Earthworks contractors and hire fleets keep asking us for the same thing: a 21-tonne crawler excavator with a bolt-on autonomy kit, so it can trench, dig in bulk and load trucks with nobody in the cab. They can't find drivers. But they still want to climb in and dig by hand with the kit in place, and unbolt the kit when they sell the machine. Plan on 100 a year, at a middle price: they'll pay for the autonomy, not for a fancy digger.

The numbers: a full bucket is 1,800 kg. Reach at least 8.5 m from the swing axis at ground level, and dig at least 5.5 m deep, with the trench bottom within 50 mm of plan. All up no more than 25 t. Many sites are soft, so keep ground pressure under 40 kPa, yet no wider than 3.7 m over the tracks. The tail, with everything on it, has to swing inside 3.3 m. Slew at 10 rpm or better, and still swing a full bucket on ground that leans 1 in 10. It must climb a 1 in 2 ramp. Expect mud, dust and rain.

It has to fit the fleets. Their buckets hang on 80 mm pins, 460 mm apart, with 416 mm between the hangers, and the driver must be able to change buckets from the seat. One failed lock must never drop a bucket. Hydraulics work at 343 bar and electrics at 24 V, like their other machines. The cab has to meet ISO 12117-2 for roll-over. Someone on the ground, someone in the cab and someone with a radio must each be able to stop it, and a stop or a burst hose must not let the boom or arm fall. Processes and suppliers are up to you.

## Design

**Soft ground sets the tracks**

I start with what the machine stands on. At the 25 t limit, on two tracks whose end wheels are 3.66 m apart, 800 mm shoes give 25 × 9.81 / (2 × 0.8 × 3.66) = 42 kPa, which fails. Shoes of 900 mm give 37 kPa. With the tracks 2,390 mm apart the width is 3,290 mm, inside the 3.7 m.

The ramp sets the travel drives. A 22 t machine on 1 in 2 needs 22 × 9.81 × 0.447 = 96 kN. Two bought drives of 33 kNm, on a chain radius of 322 mm, pull 205 kN. Each drive is held by 30 M16 bolts on a 344 mm circle. At about 110 kN of preload and a friction of 0.15 they hold 85 kNm, so the joint doesn't rely on bolt shear.

The track frame is an X of box legs between two beams, in S355 plate. At 100 a year, cut, bent and welded plate needs jigs but no dies or patterns. It asks for flat blanks, open access for the torch, and machining after the heat. So the slewing ring's seats carry 2 mm of stock and are faced after welding, and the bosses that hold one pin are bored in line.

**Lifting at full stretch**

A boom of 5,680 mm between pins, an arm of 2,910 mm and 1,480 mm to the bucket's edge reach 9.8 m at ground level. With the boom 45° down and the rest vertical, the edge is 6.6 m deep.

At full reach the payload asks 1.8 × 9.81 × 9.7 = 171 kNm at the boom's foot, and I estimate another 200 kNm for the linkage itself. Two cylinders of 120 mm bore push 388 kN each at 343 bar. Their lever there is 0.79 m, so they give about 610 kNm. The lever shrinks to 0.51 m with the boom right down and 0.46 m with it right up. That still leaves 390 and 360 kNm, where the load has come closer.

One central cylinder would need a bore of 170 mm. Its upper pin lies inside the boom's box, so it would have to cut through the bottom plate. A pair outside the box leaves both flanges whole and needs only a 100 mm hole in each side plate.

If all 610 kNm passed the boom's knee, the flanges, 458 × 12 mm and about 616 mm apart, would see 180 MPa with the side plates ignored. The pin that joins both cylinders to the boom is 90 mm of hardened 42CrMo4. Each cylinder overhangs its boss by 51 mm: 388 kN × 51 mm / 71,600 mm³ = 276 MPa. An 80 mm pin would see 394 MPa.

The boom rods are 90 mm thick. Taking the whole 3.21 m of an extended cylinder as bare rod, Euler gives 650 kN against 430 kN at the 380 bar boost. The boom barrels have 10 mm walls, and boost puts 248 MPa in their bore. Both ends of each stroke have oil cushions.

**Swinging**

For the 1 in 10 lean, the 370 kNm of load and linkage becomes about 37 kNm of side torque. I choose a 115 cm³ piston motor at 30 MPa: 549 Nm, times 21.8 in the reducer and 90/13 at the ring, is 83 kNm before losses. I rate it at 68 kNm. At 11.8 rpm the motor takes about 205 L/min, within one of the 212 L/min pumps.

A single planetary stage of 21.8:1 with the same 18-tooth, module 4 sun would need a ring gear 1.5 m across. Two stages share one ring gear, 340 mm outside, in 42CrMo4. Suns and planets are case-hardened 16MnCr5, and the output shaft is one piece with its pinion. Two spherical roller bearings carry it.

The counterweight is a cast iron shell with iron-ore concrete in it, 4.3 t in all. The same 840 litres in solid iron would weigh 6 t. It is the one piece that I have cast, because its curved back and thick walls suit a mould better than plate.

**A driver and a computer on the same spools**

The kit could move the joysticks with actuators, but those would sit where the driver's hands go. Instead, twelve proportional pilot valves feed the main valve through shuttles, beside the joystick lines. The hand controls stay as they are.

Encoders on the pins would stand in the mud. I put sealed inertial sensors on the house, boom, arm and side link. At 0.1° each they add up to about 22 mm at the edge. Two satellite antennas on the counterweight, 2.6 m apart, give position and heading, and an angle sensor in the swivel gives the swing. Two lidars and two cameras look forward from the cab roof, and a dome lidar looks back.

One closed loop runs through five stop buttons and the radio stop. Opening it takes the feed off the pilot lock valve and the engine's control unit. The pilot oil dumps, the spools centre and the brakes close. Holding valves on the boom cylinders' cap ends and on both ends of the arm cylinder keep a raised boom up, and the arm where it is, if a hose bursts.

**Bucket changes**

The coupler's cheeks are 412 mm across, 2 mm clear of each hanger. A V-shaped hook takes the front pin and an 8° wedge clamps the rear one, pushed with 49 kN (25 MPa on a 50 mm bore). A spring-applied bolt shuts the hook by itself, so the front pin stays if the wedge lets go. The driver unlocks both from a guarded switch in the cab.

**Cab, power and lines**

The cab's frame is two bent hoops of 70 × 70 × 8 mm S355 tube, a pillar and seven cross beams. Thin sheet closes it. The cab and the engine each float on four rubber mounts.

The engine is a bought 128 kW diesel. At 343 bar that power moves only about 224 L/min, so the three pumps are variable and cut back under load. Tracks, rollers, slewing ring, main valve and coolers are bought too.

A six-way swivel takes oil to the tracks: four work lines, a drain and a speed pilot. No wire crosses it. Six steel pipes follow the top of the boom, two of them only as far as the arm cylinder. Hoses hang in a slack loop behind the boom's heel, which pays out 300 mm as the boom goes down. The boom cylinders' hoses lie in loops over the floor that pay out 500 mm.

**Building and servicing it**

The track frame comes first, with rollers, idlers, drives and chains, then the slewing ring and swivel. The upper frame goes onto the ring, and the swing drive drops into mesh from above. Boom, arm, coupler and bucket are pinned on. Engine, pumps, coolers and tanks follow, with the kit's pilot valves, controller and tilt sensors, then cab, counterweight, doors and hoods, and the roof rack and masts last. The swivel comes out through a cover in the belly. The engine hood opens 50° on two hinges. Rack, masts and rear lidar are bolted on.

**Against the brief**

What I ask for below under driving by hand isn't in the model that follows yet, and it holds up the release.

- Working with nobody in the cab: not shown. The valves, sensors and computer are in the model, but the software that trenches, digs, loads trucks and stops for people has still to be written and proved on site.
- Mass: met, 22 t.
- Full bucket: met for the boom cylinders through their travel. With the arm right out, its cylinder pulls on the smaller rod side: 229 kN on 0.41 m, or 93 kNm, where I estimate that a level arm needs 85 kNm. That, and stability over the side at full reach, both level and downhill on the 1 in 10 lean, must be worked out from the masses of the parts before release, and is then to be tested.
- Reach and depth: met, 9.8 m and 6.6 m.
- Trench bottom within 50 mm: to be tested. The 22 mm from the tilt sensors plus some 20 mm from the satellites leaves little.
- Ground pressure: met, 33 kPa at 22 t. Width: met, 3.29 m.
- Tail: met, 2.95 m. The antennas set it, not the 2.89 m counterweight, so they are what gets knocked first.
- Slewing: met for speed and torque, 11.8 rpm, with 37 of 68 kNm used on the lean; stability there is open, as above. Ramp: met for pull; grip depends on the ground.
- Fleet buckets: met, as the hook and wedge are set for 80 mm pins 460 mm apart, and the 412 mm cheeks go into the 416 mm gap. Changing them from the seat: met in the layout, with the cab's switch. 343 bar and 24 V: met.
- Second bucket lock: met in the layout, to be proved by test.
- Roll-over: to be tested. I estimate that the frame sways above 120 kN, where ISO 12117-2 asks 85 kN at 21 t and 90 kN at 22 t.
- Stops: met in the layout, timing to be tested. From the ground, one button is 1.3 m up at the right front. On the left the deck button is 2.1 m up, too high to hit in a hurry, so a fifth sits 1.1 m up on the skirt, behind the cab's doorway.
- Burst hose: met for boom and arm. An arm held out hangs on its cylinder's rod side, but one tucked in past the vertical rests on the cap side and could swing out if only the rod side were held. So each side has its valve and pilot line. The bucket cylinder has no holding valve, so a burst there can spill the load. The brief wants only boom and arm held, and diggers of this class rarely have a valve there, so people must keep out from under a raised bucket.
- Driving by hand: met for the controls, missed for rain, since the cab has no wiper, heater or mirrors yet. All three must be fitted before a driver works in it. Still to be worked out are a seat for the wiper's pivot, since the two front screens are glued only 15 mm apart, room for the heater with its air outlets and coolant lines from the engine, and the mirrors' sight lines past the boom. Removing the kit: met for the bolts, not yet for the wiring. The valve board also drives the swing brake, travel speed and coupler, so it has to stay on the machine, and the stop loop needs a bridging plug in the radio's place, which isn't drawn yet. The pilot valves and their lines take longer to remove than the roof rack.
- Mud, dust and rain on the machine: sealed units, and dust seals at the greased pins, to be tested.
- Price: not costed. The welded frames suit 100 a year; the pressed hoods are the tooling I'd question first.

design.py (build123d, millimetres) builds the pieces and their assembly, and ends with product, the parts list, where each made piece names the folder of its shop programs. Its other words: bodies: what moves as one, the first standing still; joins: how the copies of a body hold; joints: a tree, each at 0 in the pose drawn; stops: copies that meet at the end of a range; loops: pins that close a linkage; couples: gears, screws, belts and cables; cables: drawn only; order: each copy with the way it comes from, and how far; show: about six seconds of the product at work; digs: goes into the ground; in_place: wound, tied or threaded where it sits; yearly: how many are made in a year; spec: the ratings, loads, sizes and flows of such a product; turn: leaves its place by turning; aside: pushed off its place meanwhile; drives: what moves each axis; tools: tool points with their payload; tolerances: datums, sizes and fits that matter, by piece. Part 1 of 9:

FILE: design.py
"""A 21-tonne crawler excavator with a bolt-on autonomy kit. It faces -x, the cab is on the -y side, and the swing axis is the z axis."""
import math
from collections import namedtuple
from functools import cache

from build123d import *


UP, DOWN, LEFT, RIGHT, AHEAD, BEHIND = (0, 0, 1), (0, 0, -1), (0, -1, 0), (0, 1, 0), (-1, 0, 0), (1, 0, 0)
CUT, KEEP = Mode.SUBTRACT, Mode.INTERSECT
WELD_GAP = 0.05  # at curved seams and glued faces
EDGE_BREAK = 0.3  # every cut blank is dressed so far at the bench; the break is drawn on the doors, the deck and the flanges of boom and arm, and left off the other plates
PRESS_FIT, PIN_PLAY, SQUEEZE = 0.09, 0.1, 1  # seals and gaskets are drawn at their free size
# Fasteners by thread: across flats and height of ISO 4017 heads, hexagon and whole height of ISO 7040 nuts, ISO 4762 heads and keys.
# From M12 up they are grade 10.9. Screws in tapped holes are torqued with thread lock, and ports are sealed by their fittings' own rings
HEXAGON = {6: (10, 4), 8: (13, 5.3), 10: (16, 6.4), 12: (18, 7.5), 16: (24, 10), 20: (30, 12.5), 24: (36, 15)}
NUT_HEIGHT = {10: (8.4, 11.4), 16: (14.8, 19.6)}
SOCKET_HEAD = {3: (5.5, 2.5), 4: (7, 3), 5: (8.5, 4), 6: (10, 5), 8: (13, 6), 10: (16, 8), 12: (18, 10), 16: (24, 14), 20: (30, 17)}
CLEAR = {3: 3.4, 4: 4.5, 5: 5.5, 6: 6.6, 8: 9, 10: 11, 12: 13.5, 16: 17.5, 20: 22, 24: 25}  # clearance holes

# Main axes. In a link's frame x runs along it, y lies in the plane of the boom, and z is the axis of its pins.
BOOM_Y, FOOT = 110, (120, 1800)  # the boom's foot: to the right, ahead, up
BOOM_LENGTH, ARM_LENGTH, COUPLER_PINS = 5680, 2910, 475
BOOM_POSE, ARM_POSE, BUCKET_POSE = 31, 61, 38  # chord above level; angle between boom and arm; coupler from the arm's line
BOOM_RANGE, ARM_RANGE, BUCKET_RANGE = (-45, 60), (30, 155), (-43, 132)
BOOM_RAM_BASE, BOOM_RAM_PIN, BOOM_RAM_Z = (620, 1190), (2400, 1030), 335
ARM_RAM_BASE, ARM_RAM_PIN = (3195, 1238), (-785, 315)
BUCKET_RAM_BASE, SIDE_LINK_PIVOT, SIDE_LINK, H_LINK = (430, 670), (2440, 10), 600, 620
PIN_D, ARM_PIN_D, FOOT_PIN_D, BUSH_WALL, BUSH_LENGTH = 80, 90, 100, 7.5, 78  # 80: the bucket pin of the 20 t class
EYE_WIDTH, EYE_R, EYE_NECK, LUG_BOSS, LUG_BOSS_D, FOOT_BOSS_D = 100, 78, 105, 70, 130, 170
EYE_BUSH, CENTRE_PIN_D, CENTRE_BUSH_WALL, CENTRE_PIN_TURN, COLLAR_PLAY = 84, 90, 5, -53, 0.3  # the cross holes of the boom cylinders' pin lie along its neutral axis
GREASE_AT, GREASE_DEPTH = (0, 20), 110  # a pin's grease way runs beside its cross bolt

# Undercarriage. A track's frame has its origin on the ground under its middle.
GAUGE, TUMBLERS, CLEARANCE = 2390, 3660, 450
SHOES, SHOE_WIDTH, SHOE_LENGTH, SHOE_PLATE, GROUSER = 49, 900, 184, 10, 26
CHAIN_RADIUS, RAIL_HEIGHT, RAIL_IN, RAIL_OUT, BUSHING = 322, 96, 50, 86, 58  # 190 pitch track chain
AXLE_Z = CHAIN_RADIUS + RAIL_HEIGHT / 2 + SHOE_PLATE + GROUSER
TOP_RUN_RISE, CARRIER_X, CARRIER_D, CARRIER_PAD = 60, 480, 120, 25
ROLLER_D, ROLLER_PITCH, ROLLERS = 150, 380, 8
ROLLER_Z = GROUSER + SHOE_PLATE + RAIL_HEIGHT + ROLLER_D / 2
BEAM_HALF, BEAM_WALL, BEAM_BOTTOM, BEAM_TOP, BEAM_FRONT, BEAM_REAR = 165, 12, 272, 590, -1490, 1440
SPROCKET_TEETH, SPROCKET_BORE, SPROCKET_ROOT, SPROCKET_TIP, SPROCKET_HALF = 21, 383, 292, 334, 25
SPROCKET_PLAY, IDLER_PLAY = 6, 0.2  # in the chain, on each side of the teeth and of the idler's ridge, which guides it
MOTOR_FACE = BEAM_HALF - BEAM_WALL  # from the track's middle to the final drive's flange
DRIVE_BOLTS = 30  # M16, in each of a final drive's two flanges
MOTOR_PLATE, BULKHEAD, BULKHEAD_XS = 50, 40, (-680, 640, 1180)  # the bulkheads stand behind the legs' webs
SPRING_WAY, MOTOR_RIBS = 216, (-95, 120)  # the recoil spring's hole in the foremost one; the ribs' heights from the sprocket's axis
CENTRE_TOP, CENTRE_PLATE, CENTRE_HALF, WAIST_X, LEG_X = 720, 15, 660, 720, (620, 1220)
LEG_END = GAUGE / 2 - BEAM_HALF
LEG_TOE, WEB_NOSE, WEB_BEVEL = (1330, 1145), 1100, 3  # a leg's top plate lands on the beam's roof, with its outer corner here; its webs reach over the roof to this y
ROOF_PLATE = 8
ROOF_PATH = [(-160, BEAM_TOP - 50), (-70, BEAM_TOP - ROOF_PLATE, 70), (70, BEAM_TOP - ROOF_PLATE, 70), (160, BEAM_TOP - 50)]
DRUM_R, DRUM_WALL, DRUM_SHIFT, HOSE_WINDOW, CROSS_WEB_X = 550, 20, 10, (34, 46, 510, 620), 676  # each half's middle lies so far from the axis; window: from and to in degrees and in height
OUTER_WEB, INNER_WEB_BEARING, INNER_WEB_END = ((695, 345), (1185, 1005)), 58, 1005  # the inner web stands square on the drum
DUCT, DUCT_Y, DUCT_Z, GUARD_R, GUARD_WIDTH, GUARD_SHEET, COVER_LUG = (120, 60, 4), 880, 498, 231, 224, 6, 30  # the travel hoses' way from the rear legs to the motors
IDLER_SLOT, IDLER_GUIDE, GUIDE_XS, YOKE_PLAY = 82, (50, 80), (-1950, -1390), 1
# Slewing ring, 1320 outside: module 12 inner teeth, 36 M20 bolts in each race
RING_SEAT_Z, RING_HEIGHT, RING_D, RACE_R, FACING, DOWEL = 897, 105, 1320, 602, 2, (20, 40)
LOWER_SEAT, UPPER_SEAT = (1020, 1220, RING_SEAT_Z + FACING - 50), (2 * RACE_R + 4, RING_D + 30)  # bore and outside; the lower one's underside
RING_MODULE, RING_TEETH, PINION_TEETH, PINION_SHIFT, PINION_BACKLASH, PINION_BEARING = 12, 90, 13, 0.3, 0.6, 12

# Upper frame
HALF_WIDTH, TAIL_RADIUS, TAIL_X = 1355, 2890, 2430
BASE_Z, BASE_PLATE, RAIL_DEPTH, FLOOR_PLATE = 1030, 25, 140, 10
BASE_TOP = BASE_Z + BASE_PLATE
FLOOR = BASE_TOP + RAIL_DEPTH + FLOOR_PLATE
WEB_IN, WEB, WEB_TOP = 246, 30, 1300  # the main webs stand this far each side of the boom's middle
WEB_FLANGE, FLANGE_START, FLANGE_DROP = (50, 40), 450, 10  # a bar along the inside of each web, so far under its top edge
LEFT_FRONT, RIGHT_FRONT, CAB_RAIL_Y, RIGHT_RAIL_Y = -1270, -1000, -395, 690
OUTRIGGERS, STOP_BUSH, REDUCER_LIFT, REDUCER_SEAT_D = (560, 1250, 2360), 5, 12, 348
# Swing reducer: two planetary stages in one ring gear, 21.8:1; heights from the top of its seat
GEAR_MODULE, SUN_TEETH, PLANET_TEETH, ANNULUS_TEETH, BACKLASH = 4, 18, 24, 66, 0.2
STAGE_RATIO, ORBIT = 1 + ANNULUS_TEETH / SUN_TEETH, GEAR_MODULE * (SUN_TEETH + PLANET_TEETH) / 2
REDUCER_D, CASE_TOP, ANNULUS_TOP, SPIGOT_D, PINION, PINION_FILLET = 340, 110, 300, 220, (-166, -79), 4
SPIGOT_PLAY, DOWEL_POSITION = 0.06, 0.04
SLOW_CARRIER, SLOW_PLANET, FAST_CARRIER, FAST_PLANET = (118, 160), (160.3, 220.3), (229, 254), (254.3, 284.3)
Journal = namedtuple("Journal", "bore pin seat")  # a planet's bore, and its pin under the needles and in the carrier
SLOW_PIN, FAST_PIN, CAGE_WIDTH, PIN_FIT, END_PLAY, SLOW_CARRIER_D = Journal(55, 50, 48), Journal(42, 35, 25), 30, 0.06, 0.3, 250
SUN_FOOT, SUN_TOP, SHAFT_MODULE, SHAFT_TEETH, SHAFT_SPLINE, SHAFT_NECK, PILOT_D, PILOT = 171.3, 242, 2, 42, (120, 152), 78, 282, 5
FRAME_RAIL = {"type": "box", "w": 80, "h": RAIL_DEPTH, "wall": 5, "r": 10}

# Boom: the side plates' outline has its corners here, each with its radius
BOOM_HEEL, BOOM_TOP_KNEE, BOOM_LOW_KNEE, BOOM_TOP_END, BOOM_LOW_END = (-1285, -669, 120), (2150, 1500, 1800), (2200, 800, 2200), (5330, 258), (5330, 5)
BOOM_HALF, BOOM_WEB, BOOM_FLANGE, OVERHANG, BOOM_WRAP, BOOM_SPLICE, BOOM_FORK, FORK_PLATE = 220, 10, 12, 9, 300, 3450, 5150, 40
BOOM_LUG_FEET, ARM_LUG_FEET = (3000, 3235), (-100, 505)
LUG_TAIL, LUG_TOE = 12, 10  # the arm cylinder's lugs run out so many degrees round the boom's knee, and end so high
PIPE_D, PIPE_PITCH, PIPE_PAD, PIPE_ROW = 28, 46, 20, 170
# Arm
ARM_CORNERS = [(-130, -125, 30), (3954, -85, 95), (-330, 660, 60), (-690, 570, 40), (-590, 270, 60)]
ARM_HALF, ARM_WEB, ARM_FLANGE, ARM_WRAP, NOSE_WIDTH, LINK_PLATE, COLLAR, LINK_SPIGOT_D = 150, 8, 10, 2750, 330, 40, 40, 100
Ram = namedtuple("Ram", "axis bore rod tube cap piston")
BOOM_RAM, ARM_RAM, BUCKET_RAM = Ram("boom", 120, 90, 140, 100, 200), Ram("arm", 136, 100, 160, 50, 140), Ram("bucket", 116, 80, 140, 50, 140)
WORK_PRESSURE, BOOST_PRESSURE = 34.3, 38  # MPa
RAM_HEAD, GLAND_FLANGE, GLAND_SPIGOT, CAP_SPIGOT, END_ROOM = 95, 30, 45, 10, 0.2
HEAD_RELIEF, TUBE_PILOT, LAND_GAP, ROD_LEAD = 2, 10, 0.25, (0.4, 1.5)  # the piston's seal passes the head's port in a wider bore
# End cushions: the piston's nose runs into the gland's sleeve, and its spear into the cap
NOSE_WALL, NOSE_ROOM, SLEEVE, SPEAR_D, SPEAR, CUSHION_GAP, CUSHION_TAPER = 7, 1, 60, 88, 30, 0.15, (0.5, 25)
VALVE_NOSE, VALVE_PILOT, BAND, BAND_AT = 150, 66, (30, 4), 520  # a holding valve's outlets; the band that holds the arm cylinder's pipe
PORT_D, PORT_FACE, PORT_BORE, ELBOW_HEIGHT = 33, (44, 4), 20, 38  # ISO 6149 ports M33 x 2, in a spot face
# The boom cylinders' hoses: the arches (x, z) out of the holding valve and past it from the barrel's pipe, and their slack over the floor
CAP_ARCH, PILOT_ARCH, HEAD_ARCH = [(-720, 1750), (-410, 1750)], [(-685, 1735), (-410, 1735)], [(-755, 1825), (-410, 1650)]
BIGHT_XS, BIGHT_LIFT, BIGHT_LEAN, BIGHT_END, BIGHT_BEND = (-380, 150), 35, 120, 450, 130
# Coupler and bucket, in a frame on the bucket's front pin whose x points at the rear pin
HITCH_AT, HITCH_ANGLE, HITCH_PINS, LOCK_STROKE = (205, -345), -11, 460, 105
WEDGE_TOP, WEDGE_THICK, WEDGE_ENDS, WEDGE_BED, WEDGE_WAY, WEDGE_ANGLE, TAKE_UP = -36, 30, (255, 515), 30, (150, 400), 8, 20
HOOK_PLAY, HOOK_FLANK, SAFETY_X, SAFETY_STROKE = 1.5, 25, -67, 55  # the hook's throat is a V; the safety bolt shuts its mouth
WEDGE_NOSE = WEDGE_THICK - WEDGE_TOP - PIN_D / 2 / math.cos(math.radians(WEDGE_ANGLE)) - (WEDGE_ENDS[1] - HITCH_PINS) * math.tan(math.radians(WEDGE_ANGLE))  # its thickness, with the ramp touching the pin
BUCKET_WIDTH, BUCKET_SIDE, BUCKET_SHELL_T = 1440, 15, 10
BUCKET_SHELL = [(20, -110), (700, -110, 330), (900, -560, 330), (400, -1010, 900), (40, -1115)]
BUCKET_TIP_X, BUCKET_BEAM, BUCKET_RIB = -170, (50, 480, -260), 20  # the top box reaches under the whole of the hangers

# Machinery house
DECK_Z, DECK_PLATE, DECK_HALF, SHOULDER, DOOR_SHEET, POST, DOOR_POST = 2050, 8, 1160, 150, 2, 40, 670
POSTS = [(630, -1120), (1250, -1120), (2180, -1120), (700, -300), (700, 560), (1560, 1120), (2370, 1120)]
DOOR_POSTS = [(x, side * (HALF_WIDTH - DOOR_SHEET - POST / 2)) for side, xs in ((-1, (600, 1215, 2402)), (1, (1362, 2402))) for x in xs]
LATCH_Z, LATCH_SET, LATCH_BITE, LATCH_THROW = 1430, 95, 15, 22
LOUVRES, LOUVRE_PITCH, LOUVRE_WIDTH, LOUVRE_X = 24, 40, 20, 1340
TANK_IN, TANK_TOP, TANK_WALL, FUEL_TANK, OIL_TANK = 640, 2020, 6, (60, 790), (800, 1330)
OIL_COVERS, FILLER, BREATHER, GASKET, GASKET_FITTED = [(930, 900), (1195, 860)], (450, 1070), (1075, 1090), 2, 1.7
# The oil tank's two pipes: the cover that each rises under, its height, diameter and wall, and its elbow's radius (EN 10253)
Pipe = namedtuple("Pipe", "x y z d wall bend")
SUCTION, RETURN, PIPE_MOUTH, COUPLING = Pipe(*OIL_COVERS[0], 1300, 88.9, 3.2, 114), Pipe(*OIL_COVERS[1], 1495, 60.3, 2.9, 76), OIL_TANK[1] + 45, 16
FUEL_PORTS, OIL_PORTS = [(260, 1240), (560, 1280), (560, 1360)], [(940, 1240), (1240, 1340)]  # drain, feed and return; drain and pilot return
CASE_DRAINS, FUEL_PLUGS = [(1090, 1440), (1090, 1520)], [(170, 1930), (540, 1870)]  # from the travel motors and the swing motor; spare ports
STEPS, STEP_YS = [(-640, 1480), (-300, 1750)], (660, 1230)
RAIL_D, RAIL_BEND, HOOP_HEIGHT = 32, 80, 840
CRANK_X, CRANK_Z, MOUNT_PAD = 1850, 1600, 25
# A foot floats between two rubbers. The bolt clamps only the sleeve, whose length sets their preload
ENGINE_MOUNT, ENGINE_LEG, MOUNT_NECK, MOUNT_SLEEVE, REBOUND, REBOUND_D, MOUNT_WASHER, CAB_DOUBLER = 60, 30, 50, 30, 20, 90, 10, 15
COOLER_XS, COOLER_FACE, COOLER_BAFFLE, FLOOR_SLOTS = (1490, 2210), -950, 3, 9
ENGINE_FEET = [(x, y) for x in (CRANK_X - 320, CRANK_X + 320) for y in (-380, 480)]
CAB_FEET = [(x, y) for x in (-1115, 410) for y in (-1205, -500)]
HOOD_WALL, HOOD_TRIM, HOOD_LEAN, HOOD_REAR, STACK = 1.2, 0.1, 0.33, 2375, (2125, 680)
WEIGHT_DRAFT, WEIGHT_WALL, WEIGHT_BAR, WEIGHT_BOLT_YS, FILL_SHORT = 1, 50, 48, (-720, 720), 2
BOARD, BOARD_HOLES, BOARD_LIFT = (200, 110), [(x, y) for x in (-94, 0, 94) for y in (-49, 49)], 8

# Cab: the centre line of its two hoops, from the front foot to the rear one
CAB_LEFT, CAB_RIGHT, CAB_TUBE, CAB_SHEET, GLASS, CAB_MOUNT = -1350, -355, 70, 3, 5, 32
CAB_FLOOR = FLOOR + MOUNT_PAD + CAB_MOUNT + FLOOR_PLATE
CAB_HOOP = [(-1230, CAB_FLOOR), (-1230, 2000, 2500), (-985, 2915, 220), (525, 2915, 220), (525, CAB_FLOOR)]
CAB_SEAM, PILLAR_X, CAB_HINGE_X, SEAT_Y = -700, -150, -170, -850
CAB_WALL, CAB_BEAM, ROOF_BEAMS, REAR_BEAMS = 8, (100, 50), (-760, PILLAR_X, 250), (2090, 2645)  # the roll-over frame sways at over 120 kN, and ISO 12117-2 asks 85
HOOD_PANELS = {"engine": [([(1290, -625), (2130, -625), (2130, -70), (1590, -70)], 50, 50)],  # outline, rise, corner radius
               "exhaust": [([(1650, 425), (2180, 425), (2180, 555), (1650, 555)], 16, 20), ([(1600, 670), (1975, 670), (1975, 830), (1600, 830)], 16, 20)]}
HOOD_SWING, HOOD_HINGE_SET, LATCH_PIVOT, LATCH_REACH, STACK_PLATE, SHIELD = 50, 22, (25, 18), 112, 200, 3
DOOR_SWING, LOUVRE_END, SHOULDER_CENTRE = 100, 15, (-14 - SHOULDER, DECK_Z - SHOULDER)


# Sketches. A point is (u, v), or (u, v, radius) for a rounded corner.

def polar(radius, degrees, centre=(0, 0)):
    return centre[0] + radius * math.cos(math.radians(degrees)), centre[1] + radius * math.sin(math.radians(degrees))


def between(a, b, u):
    """The point of the line through a and b whose first coordinate is u."""
    return u, a[1] + (b[1] - a[1]) * (u - a[0]) / (b[0] - a[0])


def run(spots, radii, closed):
    """Lines through the spots, with an arc at each corner that has a radius."""
    corners = []
    for k, (spot, radius) in enumerate(zip(spots, radii)):
        if radius and (closed or 0 < k < len(spots) - 1):
            back, on = (spots[k - 1] - spot).normalized(), (spots[(k + 1) % len(spots)] - spot).normalized()
            half = math.radians(back.get_angle(on)) / 2
            corners.append((spot + back * (radius / math.tan(half)), spot + (back + on).normalized() * (radius / math.sin(half) - radius), spot + on * (radius / math.tan(half))))
        else:
            corners.append((spot,))
    edges = []
    for corner, following in zip(corners, corners[1:] + [corners[0] if closed else None]):
        edges += [Edge.make_three_point_arc(*corner)] if len(corner) == 3 else []
        edges += [Edge.make_line(corner[-1], following[0])] if following and (following[0] - corner[-1]).length > 1e-5 else []
    return edges


def around(*circles):
    """The outline that a belt takes round circles (u, v, radius), listed anticlockwise; radius 0 is a sharp corner."""
    spans = []
    for (u0, v0, r0), (u1, v1, r1) in zip(circles, circles[1:] + circles[:1]):
        out = math.degrees(math.atan2(v1 - v0, u1 - u0) - math.acos((r0 - r1) / math.hypot(u1 - u0, v1 - v0)))
        spans.append((out, polar(r0, out, (u0, v0)), polar(r1, out, (u1, v1))))
    edges = []
    for (u, v, r), (come, _, start), (go, end, far) in zip(circles, spans[-1:] + spans[:-1], spans):
        edges += [Edge.make_three_point_arc(start, polar(r, come + (go - come) % 360 / 2, (u, v)), end)] if r else []
        edges.append(Edge.make_line(end, far))
    return edges


def oblong(u0, u1, v0, v1, radius=0):
    return [(u0, v0, radius), (u1, v0, radius), (u1, v1, radius), (u0, v1, radius)]


def mirrored(half):
    """An outline that is symmetric about v = 0, from its upper half."""
    return half + [(p[0], -p[1], *p[2:]) for p in reversed(half) if p[1]]


def shifted(points, gap, closed=False):
    """The path that runs gap to the left of another."""
    moved = []
    for k, point in enumerate(points):
        here = Vector(point[:2])
        come = (here - Vector(points[k - 1][:2])).normalized() if k or closed else None
        go = (Vector(points[(k + 1) % len(points)][:2]) - here).normalized() if k < len(points) - 1 or closed else come
        come = go if come is None else come
        spot = here + Vector(-(come + go).Y, (come + go).X) * (gap / (1 + come.dot(go)))
        moved.append((spot.X, spot.Y, point[2] - gap * math.copysign(1, come.cross(go).Z) if len(point) > 2 and point[2] else 0))
    return moved


def band(path, thickness):
    """The section of a bent sheet that lies to the left of a path."""
    return shifted(path, 0) + shifted(path, thickness)[::-1]


def level(along, at):
    """The sketch plane across an axis: (u, v) is (y, z) across X, (x, z) across Y and (x, y) across Z."""
    return {"X": Plane.YZ.offset(at), "Y": Plane.XZ.offset(-at), "Z": Plane.XY.offset(at)}[along]


def sketch(outline, plane=Plane.XY):
    edges = outline if isinstance(outline[0], Edge) else run([Vector(p[:2]) for p in outline], [p[2] if len(p) > 2 else 0 for p in outline], True)
    with BuildSketch(plane) as drawn:
        make_face(edges)
    return drawn.sketch


def gear_outline(module, teeth, shift=0.0, backlash=0.0, tip=1.0, root=1.25, blend=0.0):
    """Each flank of involute teeth with a pressure angle of 20 degrees, as points from the root up and from the tip down; the first tooth is on +x."""
    pitch, pressure = module * teeth / 2, math.radians(20)
    base, low, high = pitch * math.cos(pressure), pitch + module * (shift - root), pitch + module * (shift + tip)
    involute = lambda angle: math.tan(angle) - angle
    half = lambda r: math.degrees((math.pi * module / 2 + 2 * shift * module * math.tan(pressure) - backlash) / (2 * pitch) + involute(pressure) - involute(math.acos(min(base / r, 1))))
    start = max(low + 1.1 * blend * module, base)
    radii = ([low, low + blend * module] if blend else [low] * (low < base)) + [start + (high - start) * (k / 5) ** 1.4 for k in range(6)]
    flare = math.degrees(blend * module / 2 / low)  # the hob blends flank and root
    return [[polar(r, 360 * k / teeth + side * (half(r) + flare * (r == low))) for r in radii[::-side]] for k in range(teeth) for side in (-1, 1)]


def teeth(*gear, **words):
    return [point for flank in gear_outline(*gear, **words) for point in flank]


# Features. Each adds to, or cuts from, the part that is being built.

def pad(outline, low, high, along="Z", mode=Mode.ADD):
    extrude(sketch(outline, level(along, low)), high - low, dir=[axis == along for axis in "XYZ"], mode=mode)


def fold(path, thickness, low, high, along="Z"):
    pad(band(path, thickness), low, high, along)


def block(x0, x1, y0, y1, z0, z1, radius=0, mode=Mode.ADD):
    pad(oblong(x0, x1, y0, y1, radius), z0, z1, mode=mode)


def discs(spots, diameter, low, high, along="Z", mode=Mode.ADD):
    with BuildSketch(level(along, low)) as rounds:
        with Locations(*[tuple(spot[:2]) for spot in spots]):
            Circle(diameter / 2)
    extrude(rounds.sketch, high - low, dir=[axis == along for axis in "XYZ"], mode=mode)


def disc(diameter, low, high, at=(0, 0), along="Z", mode=Mode.ADD):
    discs([at], diameter, low, high, along, mode)


def spin(profile, mode=Mode.ADD):
    """Revolves a half section (r, z) about the z axis."""
    revolve(sketch(profile, Plane.XZ), Axis.Z, mode=mode)


def ring(bore, outside, low, high, edge=1.0):
    """A turned ring with its four edges chamfered."""
    r, big = bore / 2, outside / 2
    spin([(r + edge, low), (big - edge, low), (big, low + edge), (big, high - edge), (big - edge, high), (r + edge, high), (r, high - edge), (r, low + edge)] if edge else oblong(r, big, low, high))


def holes(places, diameter, depth):
    """A hole under each screw's seat, to a depth from the face that its head bears on."""
    with Locations(*places):
        Cylinder(diameter / 2, depth, align=(Align.CENTER, Align.CENTER, Align.MAX), mode=CUT)


def tube(points, radius, size, wall, corner=None):
    """A bent tube along straight runs between points; square with that corner radius, if one is given."""
    spots = [Vector(p[:3]) for p in points]
    with BuildSketch(Plane(spots[0], x_dir=(spots[1] - spots[0]).cross(spots[2] - spots[1]).normalized(), z_dir=spots[1] - spots[0])) as section:
        for inset, mode in ((0, Mode.ADD), (wall, CUT)):
            Circle(size / 2 - inset, mode=mode) if corner is None else RectangleRounded(size - 2 * inset, size - 2 * inset, corner - inset, mode=mode)
    sweep(section.sketch, Wire(run(spots, [p[3] if len(p) > 3 else radius for p in points], False)))


def break_edges(part, thickness, size):
    """Chamfers the cut edges of a sheet on both faces, all but those of its round holes; size 0 leaves the blank as it is cut."""
    if size:
        normals = {}
        for face in part.faces():
            for edge in face.edges():
                normals.setdefault(edge, []).append(face.normal_at(edge @ 0.5))
        chamfer([edge for edge, sides in normals.items() if sides[0].dot(sides[-1]) < 0.5 and edge.length > thickness + 0.1 and not edge.is_closed], size)


def box_tube(width, height, wall, low, high, along="Z"):
    pad(oblong(-width / 2, width / 2, -height / 2, height / 2, 2 * wall), low, high, along)
    pad(oblong(wall - width / 2, width / 2 - wall, wall - height / 2, height / 2 - wall, wall), low, high, along, CUT)


# Places

def seats(spots, height, way=UP):
    """Where screws sit: their heads bear at that height along the way that they face, at spots (u, v) across it."""
    plane = level("XYZ"[[abs(c) for c in way].index(1)], height)
    return [Plane(plane.from_local_coords(tuple(spot[:2])), z_dir=way).location for spot in spots]


def circle_of(count, radius, start=0.0, centre=(0, 0)):
    return [polar(radius, start + 360 * k / count, centre) for k in range(count)]


def grid(us, vs):
    return [(u, v) for u in us for v in vs]


def pivot(at, degrees=0.0, across=0.0):
    return Location((*at[:2], across), (0, 0, degrees))


def each(frames, places):
    """Every place in every frame."""
    return [frame * place for frame in (frames if isinstance(frames, list) else [frames]) for place in (places if isinstance(places, list) else [places])]


def both(across):
    """A place on each side of a link's middle plane, with z pointing outward."""
    return [Pos(0, 0, across), Rot(180, 0, 0) * Pos(0, 0, across)]


def spot(frame, *point):
    """A point of a frame, in the machine's coordinates."""
    return [round(c, 3) for c in (frame * Pos(*point)).position]


def copies(piece, places):
    return [place * piece for place in places]


# Standard parts

def shank(d, length):
    spin([(0, 0), (d / 2, 0), (d / 2, 0.6 - length), (d / 2 - 0.6, -length), (0, -length)])


def hexagon(across_flats, low, high, mode=Mode.ADD):
    pad(circle_of(6, across_flats / math.sqrt(3)), low, high, mode=mode)


def hexagon_bolt(d, length):
    with BuildPart() as part:
        hexagon(HEXAGON[d][0], 0, HEXAGON[d][1])
        shank(d, length)
    return part.part


def socket_screw(d, length):
    with BuildPart() as part:
        disc(SOCKET_HEAD[d][0], 0, d)
        hexagon(SOCKET_HEAD[d][1], 0.45 * d, d, CUT)
        shank(d, length)
    return part.part


def lock_nut(d):
    with BuildPart() as part:
        hexagon(HEXAGON[d][0], 0, NUT_HEIGHT[d][0])
        disc(0.94 * HEXAGON[d][0], *NUT_HEIGHT[d])
        disc(d, 0, NUT_HEIGHT[d][1], mode=CUT)
    return part.part


def grommet(hole, panel, bore):
    """Its lips grip a panel that lies under z = 0, and the hole squeezes its neck by a fifth of its wall at most."""
    r, lip = hole / 2 + 0.7, hole / 2 + 4
    with BuildPart() as part:
        spin([(bore / 2, 3), (lip, 3), (lip, 0), (r, 0), (r, -panel), (r + 1, -panel), (r - 1.1, -panel - 4), (bore / 2, -panel - 4)])
    return part.part


def plain_ring(bore, outside, length, edge=0.0):
    with BuildPart() as part:
        ring(bore, outside, 0, length, edge)
    return part.part


# Frames of the boom, the arm and the linkage
FRONT = Plane((0, BOOM_Y, 0), x_dir=AHEAD, z_dir=RIGHT).location
BOOM = FRONT * pivot(FOOT, BOOM_POSE)
ARM = BOOM * pivot((BOOM_LENGTH, 0), ARM_POSE - 180)
COUPLER = ARM * pivot((ARM_LENGTH, 0), BUCKET_POSE)


def toward(start, end):
    """The frame at one pin whose x points at another."""
    return Plane(start.position, x_dir=end.position - start.position, z_dir=RIGHT).location


def knuckle(bucket):
    """Where side links and H-link meet, in the arm's frame, at that angle of the coupler."""
    heel = Vector(polar(COUPLER_PINS, bucket, (ARM_LENGTH, 0))) - Vector(SIDE_LINK_PIVOT)
    opening = math.acos((SIDE_LINK ** 2 + heel.length ** 2 - H_LINK ** 2) / (2 * SIDE_LINK * heel.length))
    return polar(SIDE_LINK, math.degrees(math.atan2(heel.Y, heel.X) + opening), SIDE_LINK_PIVOT)


KNUCKLE, COUPLER_HEEL = ARM * pivot(knuckle(BUCKET_POSE)), COUPLER * pivot((COUPLER_PINS, 0))
SIDE_LINKS, HEEL_LINK = toward(ARM * pivot(SIDE_LINK_PIVOT), KNUCKLE), toward(KNUCKLE, COUPLER_HEEL)
BOOM_RAM_FEET = [FRONT * pivot(BOOM_RAM_BASE, 0, z) for z in (-BOOM_RAM_Z, BOOM_RAM_Z)]
# Each cylinder's base pin and rod pin
RAM_PINS = {"left boom": (BOOM_RAM_FEET[0], BOOM * pivot(BOOM_RAM_PIN, 0, -BOOM_RAM_Z)), "right boom": (BOOM_RAM_FEET[1], BOOM * pivot(BOOM_RAM_PIN, 0, BOOM_RAM_Z)),
            "arm": (BOOM * pivot(ARM_RAM_BASE), ARM * pivot(ARM_RAM_PIN)), "bucket": (ARM * pivot(BUCKET_RAM_BASE), KNUCKLE)}


def ram_lengths(boom, arm, bucket):
    """From pin to pin, at those angles of the three axes."""
    return (math.dist(spot(pivot(FOOT, boom), *BOOM_RAM_PIN)[:2], BOOM_RAM_BASE), math.dist(spot(pivot((BOOM_LENGTH, 0), arm - 180), *ARM_RAM_PIN)[:2], ARM_RAM_BASE), math.dist(knuckle(bucket), BUCKET_RAM_BASE))


RAM_SPANS = {axis: sorted(ends) for axis, *ends in zip(("boom", "arm", "bucket"), *map(ram_lengths, BOOM_RANGE, ARM_RANGE, BUCKET_RANGE))}
# Places on the undercarriage
TRACKS = [Pos(0, -GAUGE / 2, 0), Pos(0, GAUGE / 2, 0)]
LEFT_TRACK, RIGHT_TRACK = TRACKS
LEFT_DRIVE = Plane((TUMBLERS / 2, -GAUGE / 2, AXLE_Z), x_dir=BEHIND, z_dir=LEFT).location
RIGHT_DRIVE = Plane((TUMBLERS / 2, GAUGE / 2, AXLE_Z), x_dir=BEHIND, z_dir=RIGHT).location
ACROSS = Rot(90, 0, 0)  # turns z across the machine, and y up
IDLER = Pos(-TUMBLERS / 2, 0, AXLE_Z) * ACROSS
LOWER_ROLLERS = [Pos((k - (ROLLERS - 1) / 2) * ROLLER_PITCH, 0, ROLLER_Z) * ACROSS for k in range(ROLLERS)]
ROLLER_BOLTS = seats(grid((-65, 65), (-135, 135)), 10, LEFT)
CARRIER_Z = AXLE_Z + CHAIN_RADIUS + TOP_RUN_RISE - RAIL_HEIGHT / 2 - CARRIER_D / 2 - 1
LEFT_CARRIERS = [Pos(x, -GAUGE / 2, CARRIER_Z) * ACROSS for x in (-CARRIER_X, CARRIER_X)]
RIGHT_CARRIERS = [Pos(x, GAUGE / 2, CARRIER_Z) * Rot(0, 0, 180) * ACROSS for x in (-CARRIER_X, CARRIER_X)]
CARRIER_BOLTS = seats(grid((-35, 35), (-185,)), -BEAM_HALF - CARRIER_PAD - 25, DOWN)
RECOIL_BOLTS = seats(grid((-75, 75), (AXLE_Z,)), BULKHEAD_XS[0] + BULKHEAD, BEHIND)
CASE_BOLTS = seats(circle_of(DRIVE_BOLTS, 172, 180 / DRIVE_BOLTS), -MOTOR_FACE - MOTOR_PLATE, DOWN)
SPROCKET_BOLTS = seats(circle_of(DRIVE_BOLTS, 214), SPROCKET_HALF)
INNER_RACE_BOLTS = seats(circle_of(36, 577, 5), RING_SEAT_Z + RING_HEIGHT - 10)
OUTER_RACE_BOLTS = seats(circle_of(36, 636, 5), RING_SEAT_Z + 10, DOWN)
LOWER_DOWELS, UPPER_DOWELS = seats(circle_of(4, 577, 40), RING_SEAT_Z + DOWEL[1] / 2), seats(circle_of(4, 636, 40), RING_SEAT_Z + RING_HEIGHT - DOWEL[1] / 2, DOWN)
SEAT_QUARTERS = [Rot(0, 0, 90 * k - 45) for k in range(4)]
SWIVEL_FLANGE = CENTRE_TOP - CENTRE_PLATE - 20
SWIVEL_BOLTS, BELLY_BOLTS = seats(circle_of(4, 95, 45), SWIVEL_FLANGE, DOWN), seats(circle_of(6, 250), CLEARANCE - 6, DOWN)
INNER_WEB = [polar(r, INNER_WEB_BEARING, (DRUM_SHIFT, 0)) for r in (DRUM_R + WELD_GAP, INNER_WEB_END / math.sin(math.radians(INNER_WEB_BEARING)))]
IDLER_GUIDES = [Pos(0, y * (MOTOR_FACE - IDLER_GUIDE[0] / 2), AXLE_Z + z * (IDLER_SLOT + IDLER_GUIDE[1]) / 2) for y, z in grid((-1, 1), (-1, 1))]
# A motor's guard, in the frame of its drive's axle: its outside from the top of the front wall round to the top again
GUARD_FRONT = BEAM_REAR - TUMBLERS / 2
GUARD_PATH = [(GUARD_FRONT, 126, 0), (GUARD_FRONT, -126, 14), (GUARD_R, -308, GUARD_R - 6), (GUARD_R, 308, GUARD_R - 6), (*between((GUARD_FRONT, 126), (GUARD_R, 308), GUARD_FRONT + GUARD_SHEET + 2), 0)]
GUARDS = [Pos(TUMBLERS / 2, side * DUCT_Y, AXLE_Z) for side in (-1, 1)]
DUCTS = [Pos(0, -DUCT_Y, DUCT_Z) * Rot(180, 0, 0), Pos(0, DUCT_Y, DUCT_Z)]
DUCT_START, DUCT_MITRE = between(OUTER_WEB[0][::-1], OUTER_WEB[1][::-1], DUCT_Y)[1], math.degrees(math.atan2(OUTER_WEB[1][0] - OUTER_WEB[0][0], OUTER_WEB[1][1] - OUTER_WEB[0][1]))
DUCT_END = DUCT_START + 6 / math.cos(math.radians(DUCT_MITRE))
GUARD_FLOOR = shifted(GUARD_PATH[1:3], GUARD_SHEET + WELD_GAP + COVER_LUG / 2)
COVER_LUGS = [pivot((u, side * v), side * math.degrees(math.atan2(GUARD_FLOOR[1][1] - GUARD_FLOOR[0][1], GUARD_FLOOR[1][0] - GUARD_FLOOR[0][0])))
              for side in (-1, 1) for u, v in (between(*GUARD_FLOOR, -330), between(*GUARD_FLOOR, -110))]
MOTOR_COVERS = [Pos(0, -side * GUARD_WIDTH / 2, 0) * guard * Rot(side * 90, 0, 0) for side, guard in zip((-1, 1), GUARDS)]
HALF_TURNS = [Rot(0, 0, 0), Rot(0, 0, 180)]


def chain_path():
    """The line of the chain's pins, anticlockwise in (x, z), from the middle of its lower run."""
    low, high = AXLE_Z - CHAIN_RADIUS, AXLE_Z + CHAIN_RADIUS + TOP_RUN_RISE
    end, slope = TUMBLERS / 2 + CHAIN_RADIUS + 0.01, TOP_RUN_RISE / (TUMBLERS / 2 - CARRIER_X)
    shoulder = high - slope * (end - CARRIER_X) + 0.6
    return [(0, low), (end, low, CHAIN_RADIUS), (end, shoulder, CHAIN_RADIUS), (CARRIER_X, high, 1500), (-CARRIER_X, high, 1500), (-end, shoulder, CHAIN_RADIUS), (-end, low, CHAIN_RADIUS)]


@cache
def chain_stations(offset):
    """Frames at even steps along the chain, x along it and z outward."""
    line = Wire(run([Vector(p[0], 0, p[1]) for p in chain_path()], [p[2] if len(p) > 2 else 0 for p in chain_path()], True))
    steps = [(k + offset) / SHOES for k in range(SHOES)]
    return [Plane(line.position_at(u), x_dir=line.tangent_at(u), z_dir=Vector(RIGHT).cross(line.tangent_at(u))).location for u in steps]


REAR_PIN = max((place.position for place in chain_stations(0)), key=lambda p: p.X)
SPROCKET_PHASE = math.degrees(math.atan2(REAR_PIN.Z - AXLE_Z, REAR_PIN.X - TUMBLERS / 2))
LEFT_HUB, RIGHT_HUB = LEFT_DRIVE * Rot(0, 0, SPROCKET_PHASE), RIGHT_DRIVE * Rot(0, 0, -SPROCKET_PHASE)


LEG_SLOPE = math.atan2(CENTRE_TOP - CENTRE_PLATE - BEAM_TOP, LEG_TOE[1] - CENTRE_HALF)
LEG_TOPS = [Plane((0, b * (CENTRE_HALF + WELD_GAP + 7.5 * math.sin(LEG_SLOPE)), CENTRE_TOP - CENTRE_PLATE + 7.5 * math.cos(LEG_SLOPE)), x_dir=(a, 0, 0),
                  z_dir=(0, a * math.sin(LEG_SLOPE), a * b * math.cos(LEG_SLOPE))).location for a, b in grid((1, -1), (1, -1))]


def leg_webs(start, end):
    return [pivot((a * start[0], b * start[1]), math.degrees(math.atan2(b * (end[1] - start[1]), a * (end[0] - start[0])))) for a, b in grid((1, -1), (1, -1))]


# Places on the upper frame
WEB_YS = [BOOM_Y - WEB_IN - WEB, BOOM_Y + WEB_IN]
SWING_DRIVE = pivot(polar(RING_MODULE * (RING_TEETH - PINION_TEETH) / 2, PINION_BEARING), PINION_BEARING, BASE_TOP + REDUCER_LIFT)
REDUCER_BOLTS = seats(circle_of(12, 154, 15), ANNULUS_TOP + 20)
REDUCER_DRAIN = Plane((REDUCER_D / 2, 0, 24), z_dir=BEHIND).location
SWIVEL_STOP_BOLTS, STOP_BUSHES = seats(grid((-38,), (-22, 22)), BASE_TOP + STOP_BUSH + 12), seats(grid((-150,), (-26, 26)), BASE_TOP + 2 * STOP_BUSH + 12)
REDUCER_DOWEL = Pos(0, 140, DOWEL[1] / 2)
WEIGHT_BOLTS = seats(grid(WEIGHT_BOLT_YS, (1330, 1620)), TAIL_X - 30, AHEAD)


def planet_places(count, height):
    """Planets round the sun, each turned so that it meshes with sun and ring."""
    return [SWING_DRIVE * pivot(polar(ORBIT, 360 * k / count), 180 / PLANET_TEETH + 360 * k / count * (1 + SUN_TEETH / PLANET_TEETH), height) for k in range(count)]


SLOW_PLANETS, FAST_PLANETS = planet_places(4, SLOW_PLANET[0]), planet_places(3, FAST_PLANET[0])


def boom_top(u):
    return between(BOOM_HEEL if u < BOOM_TOP_KNEE[0] else BOOM_TOP_END, BOOM_TOP_KNEE, u)


def boom_low(u):
    return between(BOOM_HEEL if u < BOOM_LOW_KNEE[0] else BOOM_LOW_END, BOOM_LOW_KNEE, u)


def arm_outer(a):
    return between(ARM_CORNERS[1], ARM_CORNERS[2], a)


def arm_inner(a):
    return between(ARM_CORNERS[0], ARM_CORNERS[1], a)


def on_flange(edge, u, lift):
    """A point that far outside a flange's edge line."""
    return shifted([edge(u), edge(u + 1)], lift)[0][:2]


def flange_seat(u, across):
    """A frame on the boom's top plate: x along it, z out of it."""
    along = Vector(boom_top(u + 1)) - Vector(boom_top(u))
    return BOOM * Plane((*on_flange(boom_top, u, BOOM_FLANGE + WELD_GAP), across), x_dir=along, z_dir=(-along.Y, along.X, 0)).location


PIPE_LIFT = BOOM_FLANGE + WELD_GAP + PIPE_PAD + PIPE_D / 2
BOOM_PIPE = [(u, v, 0, r) for u, v, r in shifted([boom_top(700), BOOM_TOP_KNEE, boom_top(5050)], PIPE_LIFT)]
FEED_PIPE = [(u, v, 0, r) for u, v, r in shifted([boom_top(700), (*boom_top(1755), BOOM_TOP_KNEE[2]), (2350, 1312)], PIPE_LIFT)]
BOOM_CLAMPS = [flange_seat(u, z) for u in (850, 1300, 3400, 4200, 4950) for z in (-PIPE_ROW, PIPE_ROW)] + [flange_seat(u, 0) for u in (850, 1300)]
ARM_PIPE = [(0, 0, 0), (950, 0, 0), (1090, -110, 0)]
ARM_PIPE_RUN = ARM * pivot((950, 320), -10, -ARM_HALF) * Rot(180, 0, 0)
ARM_CLAMPS = [ARM_PIPE_RUN * Pos(x, 0, 0) for x in (130, 760)]
ARM_PADS = [ARM * pivot(at, -10, -ARM_HALF) * Rot(180, 0, 0) for at in ((30, 490), (280, 450))]
CLAMP_BOLT = Pos(0, 0, PIPE_PAD + PIPE_D + 7)
LAMP = BOOM * pivot((2760, 830), -31, -BOOM_HALF) * Rot(180, 0, 0)
SENSOR_PADS = {"boom": BOOM * pivot((1500, 830), 0, BOOM_HALF), "arm": ARM * pivot((900, 200), 0, ARM_HALF), "side links": SIDE_LINKS * pivot((SIDE_LINK / 2, 0), 0, NOSE_WIDTH / 2 + 1 + LINK_PLATE)}
SENSOR_BOLTS = seats(grid((-42, 42), (0,)), 18)
FLAG_BOLTS = seats([(0, -22), (0, 22), (-135, 0)], -BOOM_HALF - 15, DOWN)
BOOM_TIP, CENTRE_PIN = BOOM * pivot((BOOM_LENGTH, 0)), BOOM * pivot(BOOM_RAM_PIN, CENTRE_PIN_TURN)
LINK_OUT = NOSE_WIDTH / 2 + 1 + LINK_PLATE
SIDE_LINK_EYES, COUPLER_EYES = [SIDE_LINKS, SIDE_LINKS * pivot((SIDE_LINK, 0))], [COUPLER, COUPLER_HEEL]
LUG_PIN_HALF = EYE_WIDTH / 2 + 1 + LUG_BOSS
HITCH = COUPLER * pivot(HITCH_AT, HITCH_ANGLE)
HITCH_EYES = [tuple((HITCH.inverse() * eye).position)[:2] for eye in COUPLER_EYES]
LOCK_BOLTS, WEDGE_BOLTS, SAFETY_BOLTS = seats(grid((100, 220), (-32, 32)), 90, RIGHT), seats(grid((380,), (-45, 45)), 55, RIGHT), seats(grid((SAFETY_X,), (-55, 55)), 105, RIGHT)
LOCK_PORTS = [(70, 0), (190, 0)]
WEDGE, CHEEK_IN, CHEEK_FOOT = Pos(0, WEDGE_TOP - WEDGE_THICK, 0) * Rot(-90, 0, 0), LINK_OUT - LINK_PLATE, WEDGE_TOP - WEDGE_THICK - WEDGE_BED
ALONG = Plane((0, 0, 0), x_dir=(0, 1, 0), z_dir=(1, 0, 0)).location  # turns z along a cylinder
PISTON_BOLTS, EYE_NIPPLE = seats(circle_of(4, 22, 45), 20, DOWN), Plane((-EYE_R, 0, 0), z_dir=AHEAD).location


def ram_frame(name):
    return eyes(name)[0] * ALONG


def rod_frame(name):
    return eyes(name)[1] * Rot(0, 0, 180) * ALONG


def stroke(ram):
    return RAM_SPANS[ram.axis][1] - RAM_SPANS[ram.axis][0]


def barrel_end(ram):
    """From the base pin to the face that the gland is bolted to."""
    return round(EYE_NECK + ram.cap + CAP_SPIGOT + ram.piston + stroke(ram) + 2 * END_ROOM + GLAND_SPIGOT, 1)


def rod_length(ram):
    return round(RAM_SPANS[ram.axis][0] - 2 * EYE_NECK - ram.cap - CAP_SPIGOT - END_ROOM - ram.piston + 15, 1)


def piston_place(ram):
    return Pos(0, 0, 15 - EYE_NECK - rod_length(ram) - ram.piston)


def gland_place(ram):
    return Pos(0, 0, barrel_end(ram))


def gland_bolts(ram):
    return seats(circle_of(8, ram.bore / 2 + 18, 22.5), GLAND_FLANGE)


def cap_port(ram):
    return Plane((ram.tube / 2 - PORT_FACE[1], 0, ram.cap - 25), x_dir=DOWN, z_dir=BEHIND).location


def head_port(ram):
    return Plane((ram.bore / 2 + 35 - PORT_FACE[1], 0, -64), x_dir=DOWN, z_dir=BEHIND).location


def head_place(ram):
    """The arm cylinder's head has its port on the left."""
    return gland_place(ram) * Rot(0, 0, -90 if ram is ARM_RAM else 0)


def ports(ram):
    """The seats of the fittings at the cap and at the head."""
    return [Pos(0, 0, EYE_NECK) * cap_port(ram), head_place(ram) * head_port(ram)]


def eyes(name):
    """The frames of the base eye and the rod eye, with x toward the other."""
    return toward(*RAM_PINS[name]), toward(*RAM_PINS[name][::-1])


def elbows(name, ram):
    """Each fitting's x points at its hose."""
    return [ram_frame(name) * port * Rot(0, 0, turn) for port, turn in zip(ports(ram), ({"boom": 180, "arm": 0, "bucket": -90}[ram.axis], 0))]


RAMS = {"left boom": BOOM_RAM, "right boom": BOOM_RAM, "arm": ARM_RAM, "bucket": BUCKET_RAM}
HELD_ENDS = {"left boom": (0,), "right boom": (0,), "arm": (1, 0)}  # a holding valve sits on each chamber that can carry the load: the arm's hangs on the rod side, and rests on the cap side when it is tucked in
PLAIN_EYES = [eyes("left boom")[0], eyes("right boom")[0], *eyes("arm"), *eyes("bucket")]
ARM_BAND = ram_frame("arm") * Pos(0, 0, BAND_AT)
BAND_BOLTS = seats(grid((-ARM_RAM.tube / 2 - 24, ARM_RAM.tube / 2 + 24), (0,)), 1 + BAND[1], BEHIND)


# Places in the machinery house
WORK_PORTS = grid((-50, 14, 78, 142, 206, 270), (1420, 1510, 1600))
VALVE_BOLTS = seats(grid((900, 1130), (-112, 332)), WEB_TOP + 45)
COOLER_BOLTS = seats(grid((1468, 2232), (-920, -680)), FLOOR + 6)
PUMP_BOLTS = seats(circle_of(8, 214, 22.5, (CRANK_X, CRANK_Z)), 540, RIGHT)  # SAE 3 housing
FAN_BOLTS = seats(circle_of(4, 45, 45, (CRANK_X, 1700)), -560, LEFT)
FILTER_BOLTS = seats(grid((1700, 2000), (450,)), 1990)
AIR_CLEANER = Pos(1330, -780, FLOOR)
AIR_CLEANER_BOLTS = seats(grid((0,), (-165, 165)), 6)
BATTERIES = [Pos(860, y, FLOOR) for y in (-1200, -1000)]
BATTERY_BOLTS = seats([(860, -1100)], FLOOR + 228)
MANIFOLDS = [Pos(x, -740, FLOOR) for x in (760, 1020)]
MANIFOLD_BOLTS = seats([(-80, -38), (80, -38)], 80)
CARTRIDGES = seats(grid([32 * k - 80 for k in range(6)], (0,)), 80)
GALLERIES, PILOT_OUTLETS = [(-10.5, 32), (10.5, 50)], seats([(seat.position.X, 17) for seat in CARTRIDGES], 50, RIGHT)
CONTROLLER = Pos(900, -470, FLOOR)
CONTROLLER_BOLTS = seats(grid((-150, 150), (0,)), 6)
FUSE_BOX = Pos(1130, -1180, FLOOR) * Rot(0, 0, 90)
FUSE_BOX_BOLTS = seats(grid((-75, 75), (0,)), 6)
BODY_SENSOR = Pos(400, -260, FLOOR)
COUPLER_VALVE, PILOT_LOCK, BLOCK_BOLTS = Pos(860, -270, FLOOR), Pos(1100, -270, FLOOR), seats(grid((-75, 75), (0,)), 6)
REBOUNDS = seats(ENGINE_FEET, FLOOR + MOUNT_PAD + ENGINE_MOUNT + ENGINE_LEG) + seats(CAB_FEET, CAB_FLOOR + CAB_DOUBLER)
MOUNT_BOLTS = each(REBOUNDS, Pos(0, 0, REBOUND + MOUNT_WASHER))
BAFFLES, BAFFLE_SPOTS = [Pos(COOLER_XS[0] - COOLER_BAFFLE, 0, 0), Pos(COOLER_XS[1], 0, 0)], grid((COOLER_FACE + 40,), (1450, 1850))

BAFFLE_FEET, BAFFLE_BOLTS = seats(grid((28,), (-1250, -1010)), FLOOR + COOLER_BAFFLE), seats(BAFFLE_SPOTS, COOLER_XS[0] - COOLER_BAFFLE, AHEAD) + seats(BAFFLE_SPOTS, COOLER_XS[1] + COOLER_BAFFLE, BEHIND)
TANK_NUTS = {tank: grid((tank[0] + 85, tank[1] - inset), (1220,)) for tank, inset in ((FUEL_TANK, 90), (OIL_TANK, 200))}
TANK_BOLTS = {tank: seats(grid((tank[0] + 60, sum(tank) / 2, tank[1] - 150), (TANK_IN - 28,)), FLOOR + 6) for tank in (FUEL_TANK, OIL_TANK)}
STEP_BOLTS = seats(grid((STEPS[0][0] - 25,), (780, 1110)), FLOOR + 3)
LEFT_FLOOR_BOLTS = COOLER_BOLTS + each(AIR_CLEANER, AIR_CLEANER_BOLTS) + each(MANIFOLDS, [Pos(0, 0, -74) * s for s in MANIFOLD_BOLTS]) + each(CONTROLLER, CONTROLLER_BOLTS) + each(FUSE_BOX, FUSE_BOX_BOLTS) + seats([(860, -1100)], FLOOR)
RIGHT_FLOOR_BOLTS = TANK_BOLTS[FUEL_TANK] + TANK_BOLTS[OIL_TANK] + STEP_BOLTS
OIL_FLANGES = [Pos(x, y, TANK_TOP) for x, y in OIL_COVERS]
OIL_COVER_PLACES = each(OIL_FLANGES, Pos(0, 0, GASKET_FITTED))
FUEL_COUPLINGS, OIL_COUPLINGS = seats(FUEL_PORTS, TANK_IN, LEFT), seats(OIL_PORTS, TANK_IN, LEFT) + seats([BREATHER], TANK_TOP)
DRAIN_COUPLINGS, SPARE_COUPLINGS = seats(CASE_DRAINS, TANK_IN, LEFT), seats(FUEL_PLUGS, TANK_IN, LEFT)
OIL_COVER_BOLTS = seats(circle_of(6, 100), 32)
DECK_BOLTS, DECK_HOLE, BULKHEAD_HOLES = seats(POSTS, DECK_Z), Pos(680, -480, DECK_Z), seats([(-450, 1900), (-620, 1260)], 610, BEHIND)
# Each side door's hinge line (x along the shut door, y outward), and its length
SIDE_DOORS = {"left rear door": (Pos(2405, -HALF_WIDTH - 14, 0) * Rot(0, 0, 180), 1180), "left front door": (Pos(1200, -HALF_WIDTH - 14, 0) * Rot(0, 0, 180), 600), "right door": (Pos(1360, HALF_WIDTH + 14, 0), 1050)}
DOOR_HINGES = [Pos(0, 0, z) for z in (1350, 1750)]
# Each latch lies a set way short of the post that its bolt catches behind
LATCH_POSTS = dict(zip(SIDE_DOORS, (1, 0, 4)))
LATCHES = {name: Pos((SIDE_DOORS[name][0].inverse() * Pos(*DOOR_POSTS[k], 0)).position.X - POST / 2 - LATCH_SET, 0, LATCH_Z) for name, k in LATCH_POSTS.items()}
LATCH_BOLT, LATCH_SCREWS = Pos(0, -14 - DOOR_SHEET - POST - 5.8, 0), seats(grid((-56, 56), (0,)), -14, RIGHT)
# The hood's three covers: plan of the foot, lean of each wall, height
HOODS = {"exhaust": ([(1370, 335), (HOOD_REAR, 335), (HOOD_REAR, 940), (1370, 940)], (0.05, HOOD_LEAN, 0.12, HOOD_LEAN), 350),
         "engine": ([(1130, -700), (HOOD_REAR, -700), (HOOD_REAR, 330), (1370, 330), (1370, 20), (1130, -430)], (0.05, HOOD_LEAN, 0.05, HOOD_LEAN, HOOD_LEAN, HOOD_LEAN), 350),
         "cooler": ([(1130, -1045), (HOOD_REAR, -1045), (HOOD_REAR, -705), (1130, -705)], (0.2, HOOD_LEAN, 0.05, HOOD_LEAN), 320)}
CLEATS = [Pos(HOOD_REAR, y, DECK_Z) for y in (500, 780, -870)] + [Pos(1130, -870, DECK_Z) * HALF_TURNS[1]]
HOOD_LATCHES = [Pos(x, y, DECK_Z) * HALF_TURNS[1] for x, y in ((1370, 730), (1370, 180), (1130, -540))]
HOOD_HINGES = [Pos(HOOD_REAR + HOOD_HINGE_SET, y, DECK_Z + HOOD_HINGE_SET) for y in (130, -500)]
HOOD_TILT, HOOD_ROOF = math.degrees(math.atan(HOOD_LEAN)), DECK_Z + HOODS["exhaust"][2]
LEVER = Pos(LATCH_PIVOT[0], 0, LATCH_PIVOT[1]) * Rot(0, -HOOD_TILT, 0)  # z runs up the hood's wall
LEVER_STAND = (LATCH_PIVOT[0] + LATCH_PIVOT[1] * HOOD_LEAN) / math.hypot(1, HOOD_LEAN)
STACK_SCREWS = seats(circle_of(4, 113, 45, STACK), HOOD_ROOF + SHIELD)
SHIELD_SCREWS = seats([(1560, 840), (1610, 625), (1600, 530), (1615, 412), (1990, 615), (2010, 840), (2208, 412)], HOOD_ROOF)
CLEAT_BOLT = Pos(28, 0, 3)
STOP_BUTTONS = [Pos(2320, -1105, DECK_Z), Pos(1440, 1080, DECK_Z)]
GROUND_STOP = Pos(-720, 1290, FLOOR)  # beside the steps, 1.3 m over the ground
LEFT_STOP = Plane((100, -HALF_WIDTH, BASE_TOP + RAIL_DEPTH / 2), x_dir=BEHIND, z_dir=LEFT).location  # on the left skirt, 1.1 m over the ground
STOP_BOLTS = seats(grid((-58, 58), (0,)), 5)
# Handrails: the frame of each hoop on its first foot, and its span
HOOPS = {"fuel": (Pos(290, 1160, TANK_TOP), 445), "oil": (Pos(890, 1160, TANK_TOP), 380), "deck": (Pos(730, -1090, DECK_Z), 290)}
STEP_RAIL = [(200, 1160, TANK_TOP), (200, 1160, 2880), (-180, 1285, 2880), (-860, 1285, 1600), (-860, 1285, FLOOR)]
RAIL_BOLT, RAIL_NUT = Plane((0, -26, 80), z_dir=LEFT).location, Plane((0, 26, 80), z_dir=RIGHT).location
STACK_PIPE = [(0, 0, 0), (0, 0, 280), (190, 0, 390)]
STACK_BOLT = Plane((0, -60, 40), z_dir=LEFT).location
WEIGHT_TOP = Pos(TAIL_X, 0, DECK_Z) * Rot(0, WEIGHT_DRAFT, 0)


def sockets(hoop):
    frame, span = HOOPS[hoop]
    return [frame, frame * Pos(span, 0, 0)]


RAIL_FEET = [foot for hoop in HOOPS for foot in sockets(hoop)] + [Pos(STEP_RAIL[0]), Pos(STEP_RAIL[-1])]


def hoop_path(hoop):
    return [(0, 0, 0), (0, 0, HOOP_HEIGHT), (HOOPS[hoop][1], 0, HOOP_HEIGHT), (HOOPS[hoop][1], 0, 0)]


# Places in the cab
CAB_INSIDE = (CAB_LEFT + CAB_TUBE, CAB_RIGHT - CAB_TUBE)
CAB_SKIN = shifted(CAB_HOOP, 20)
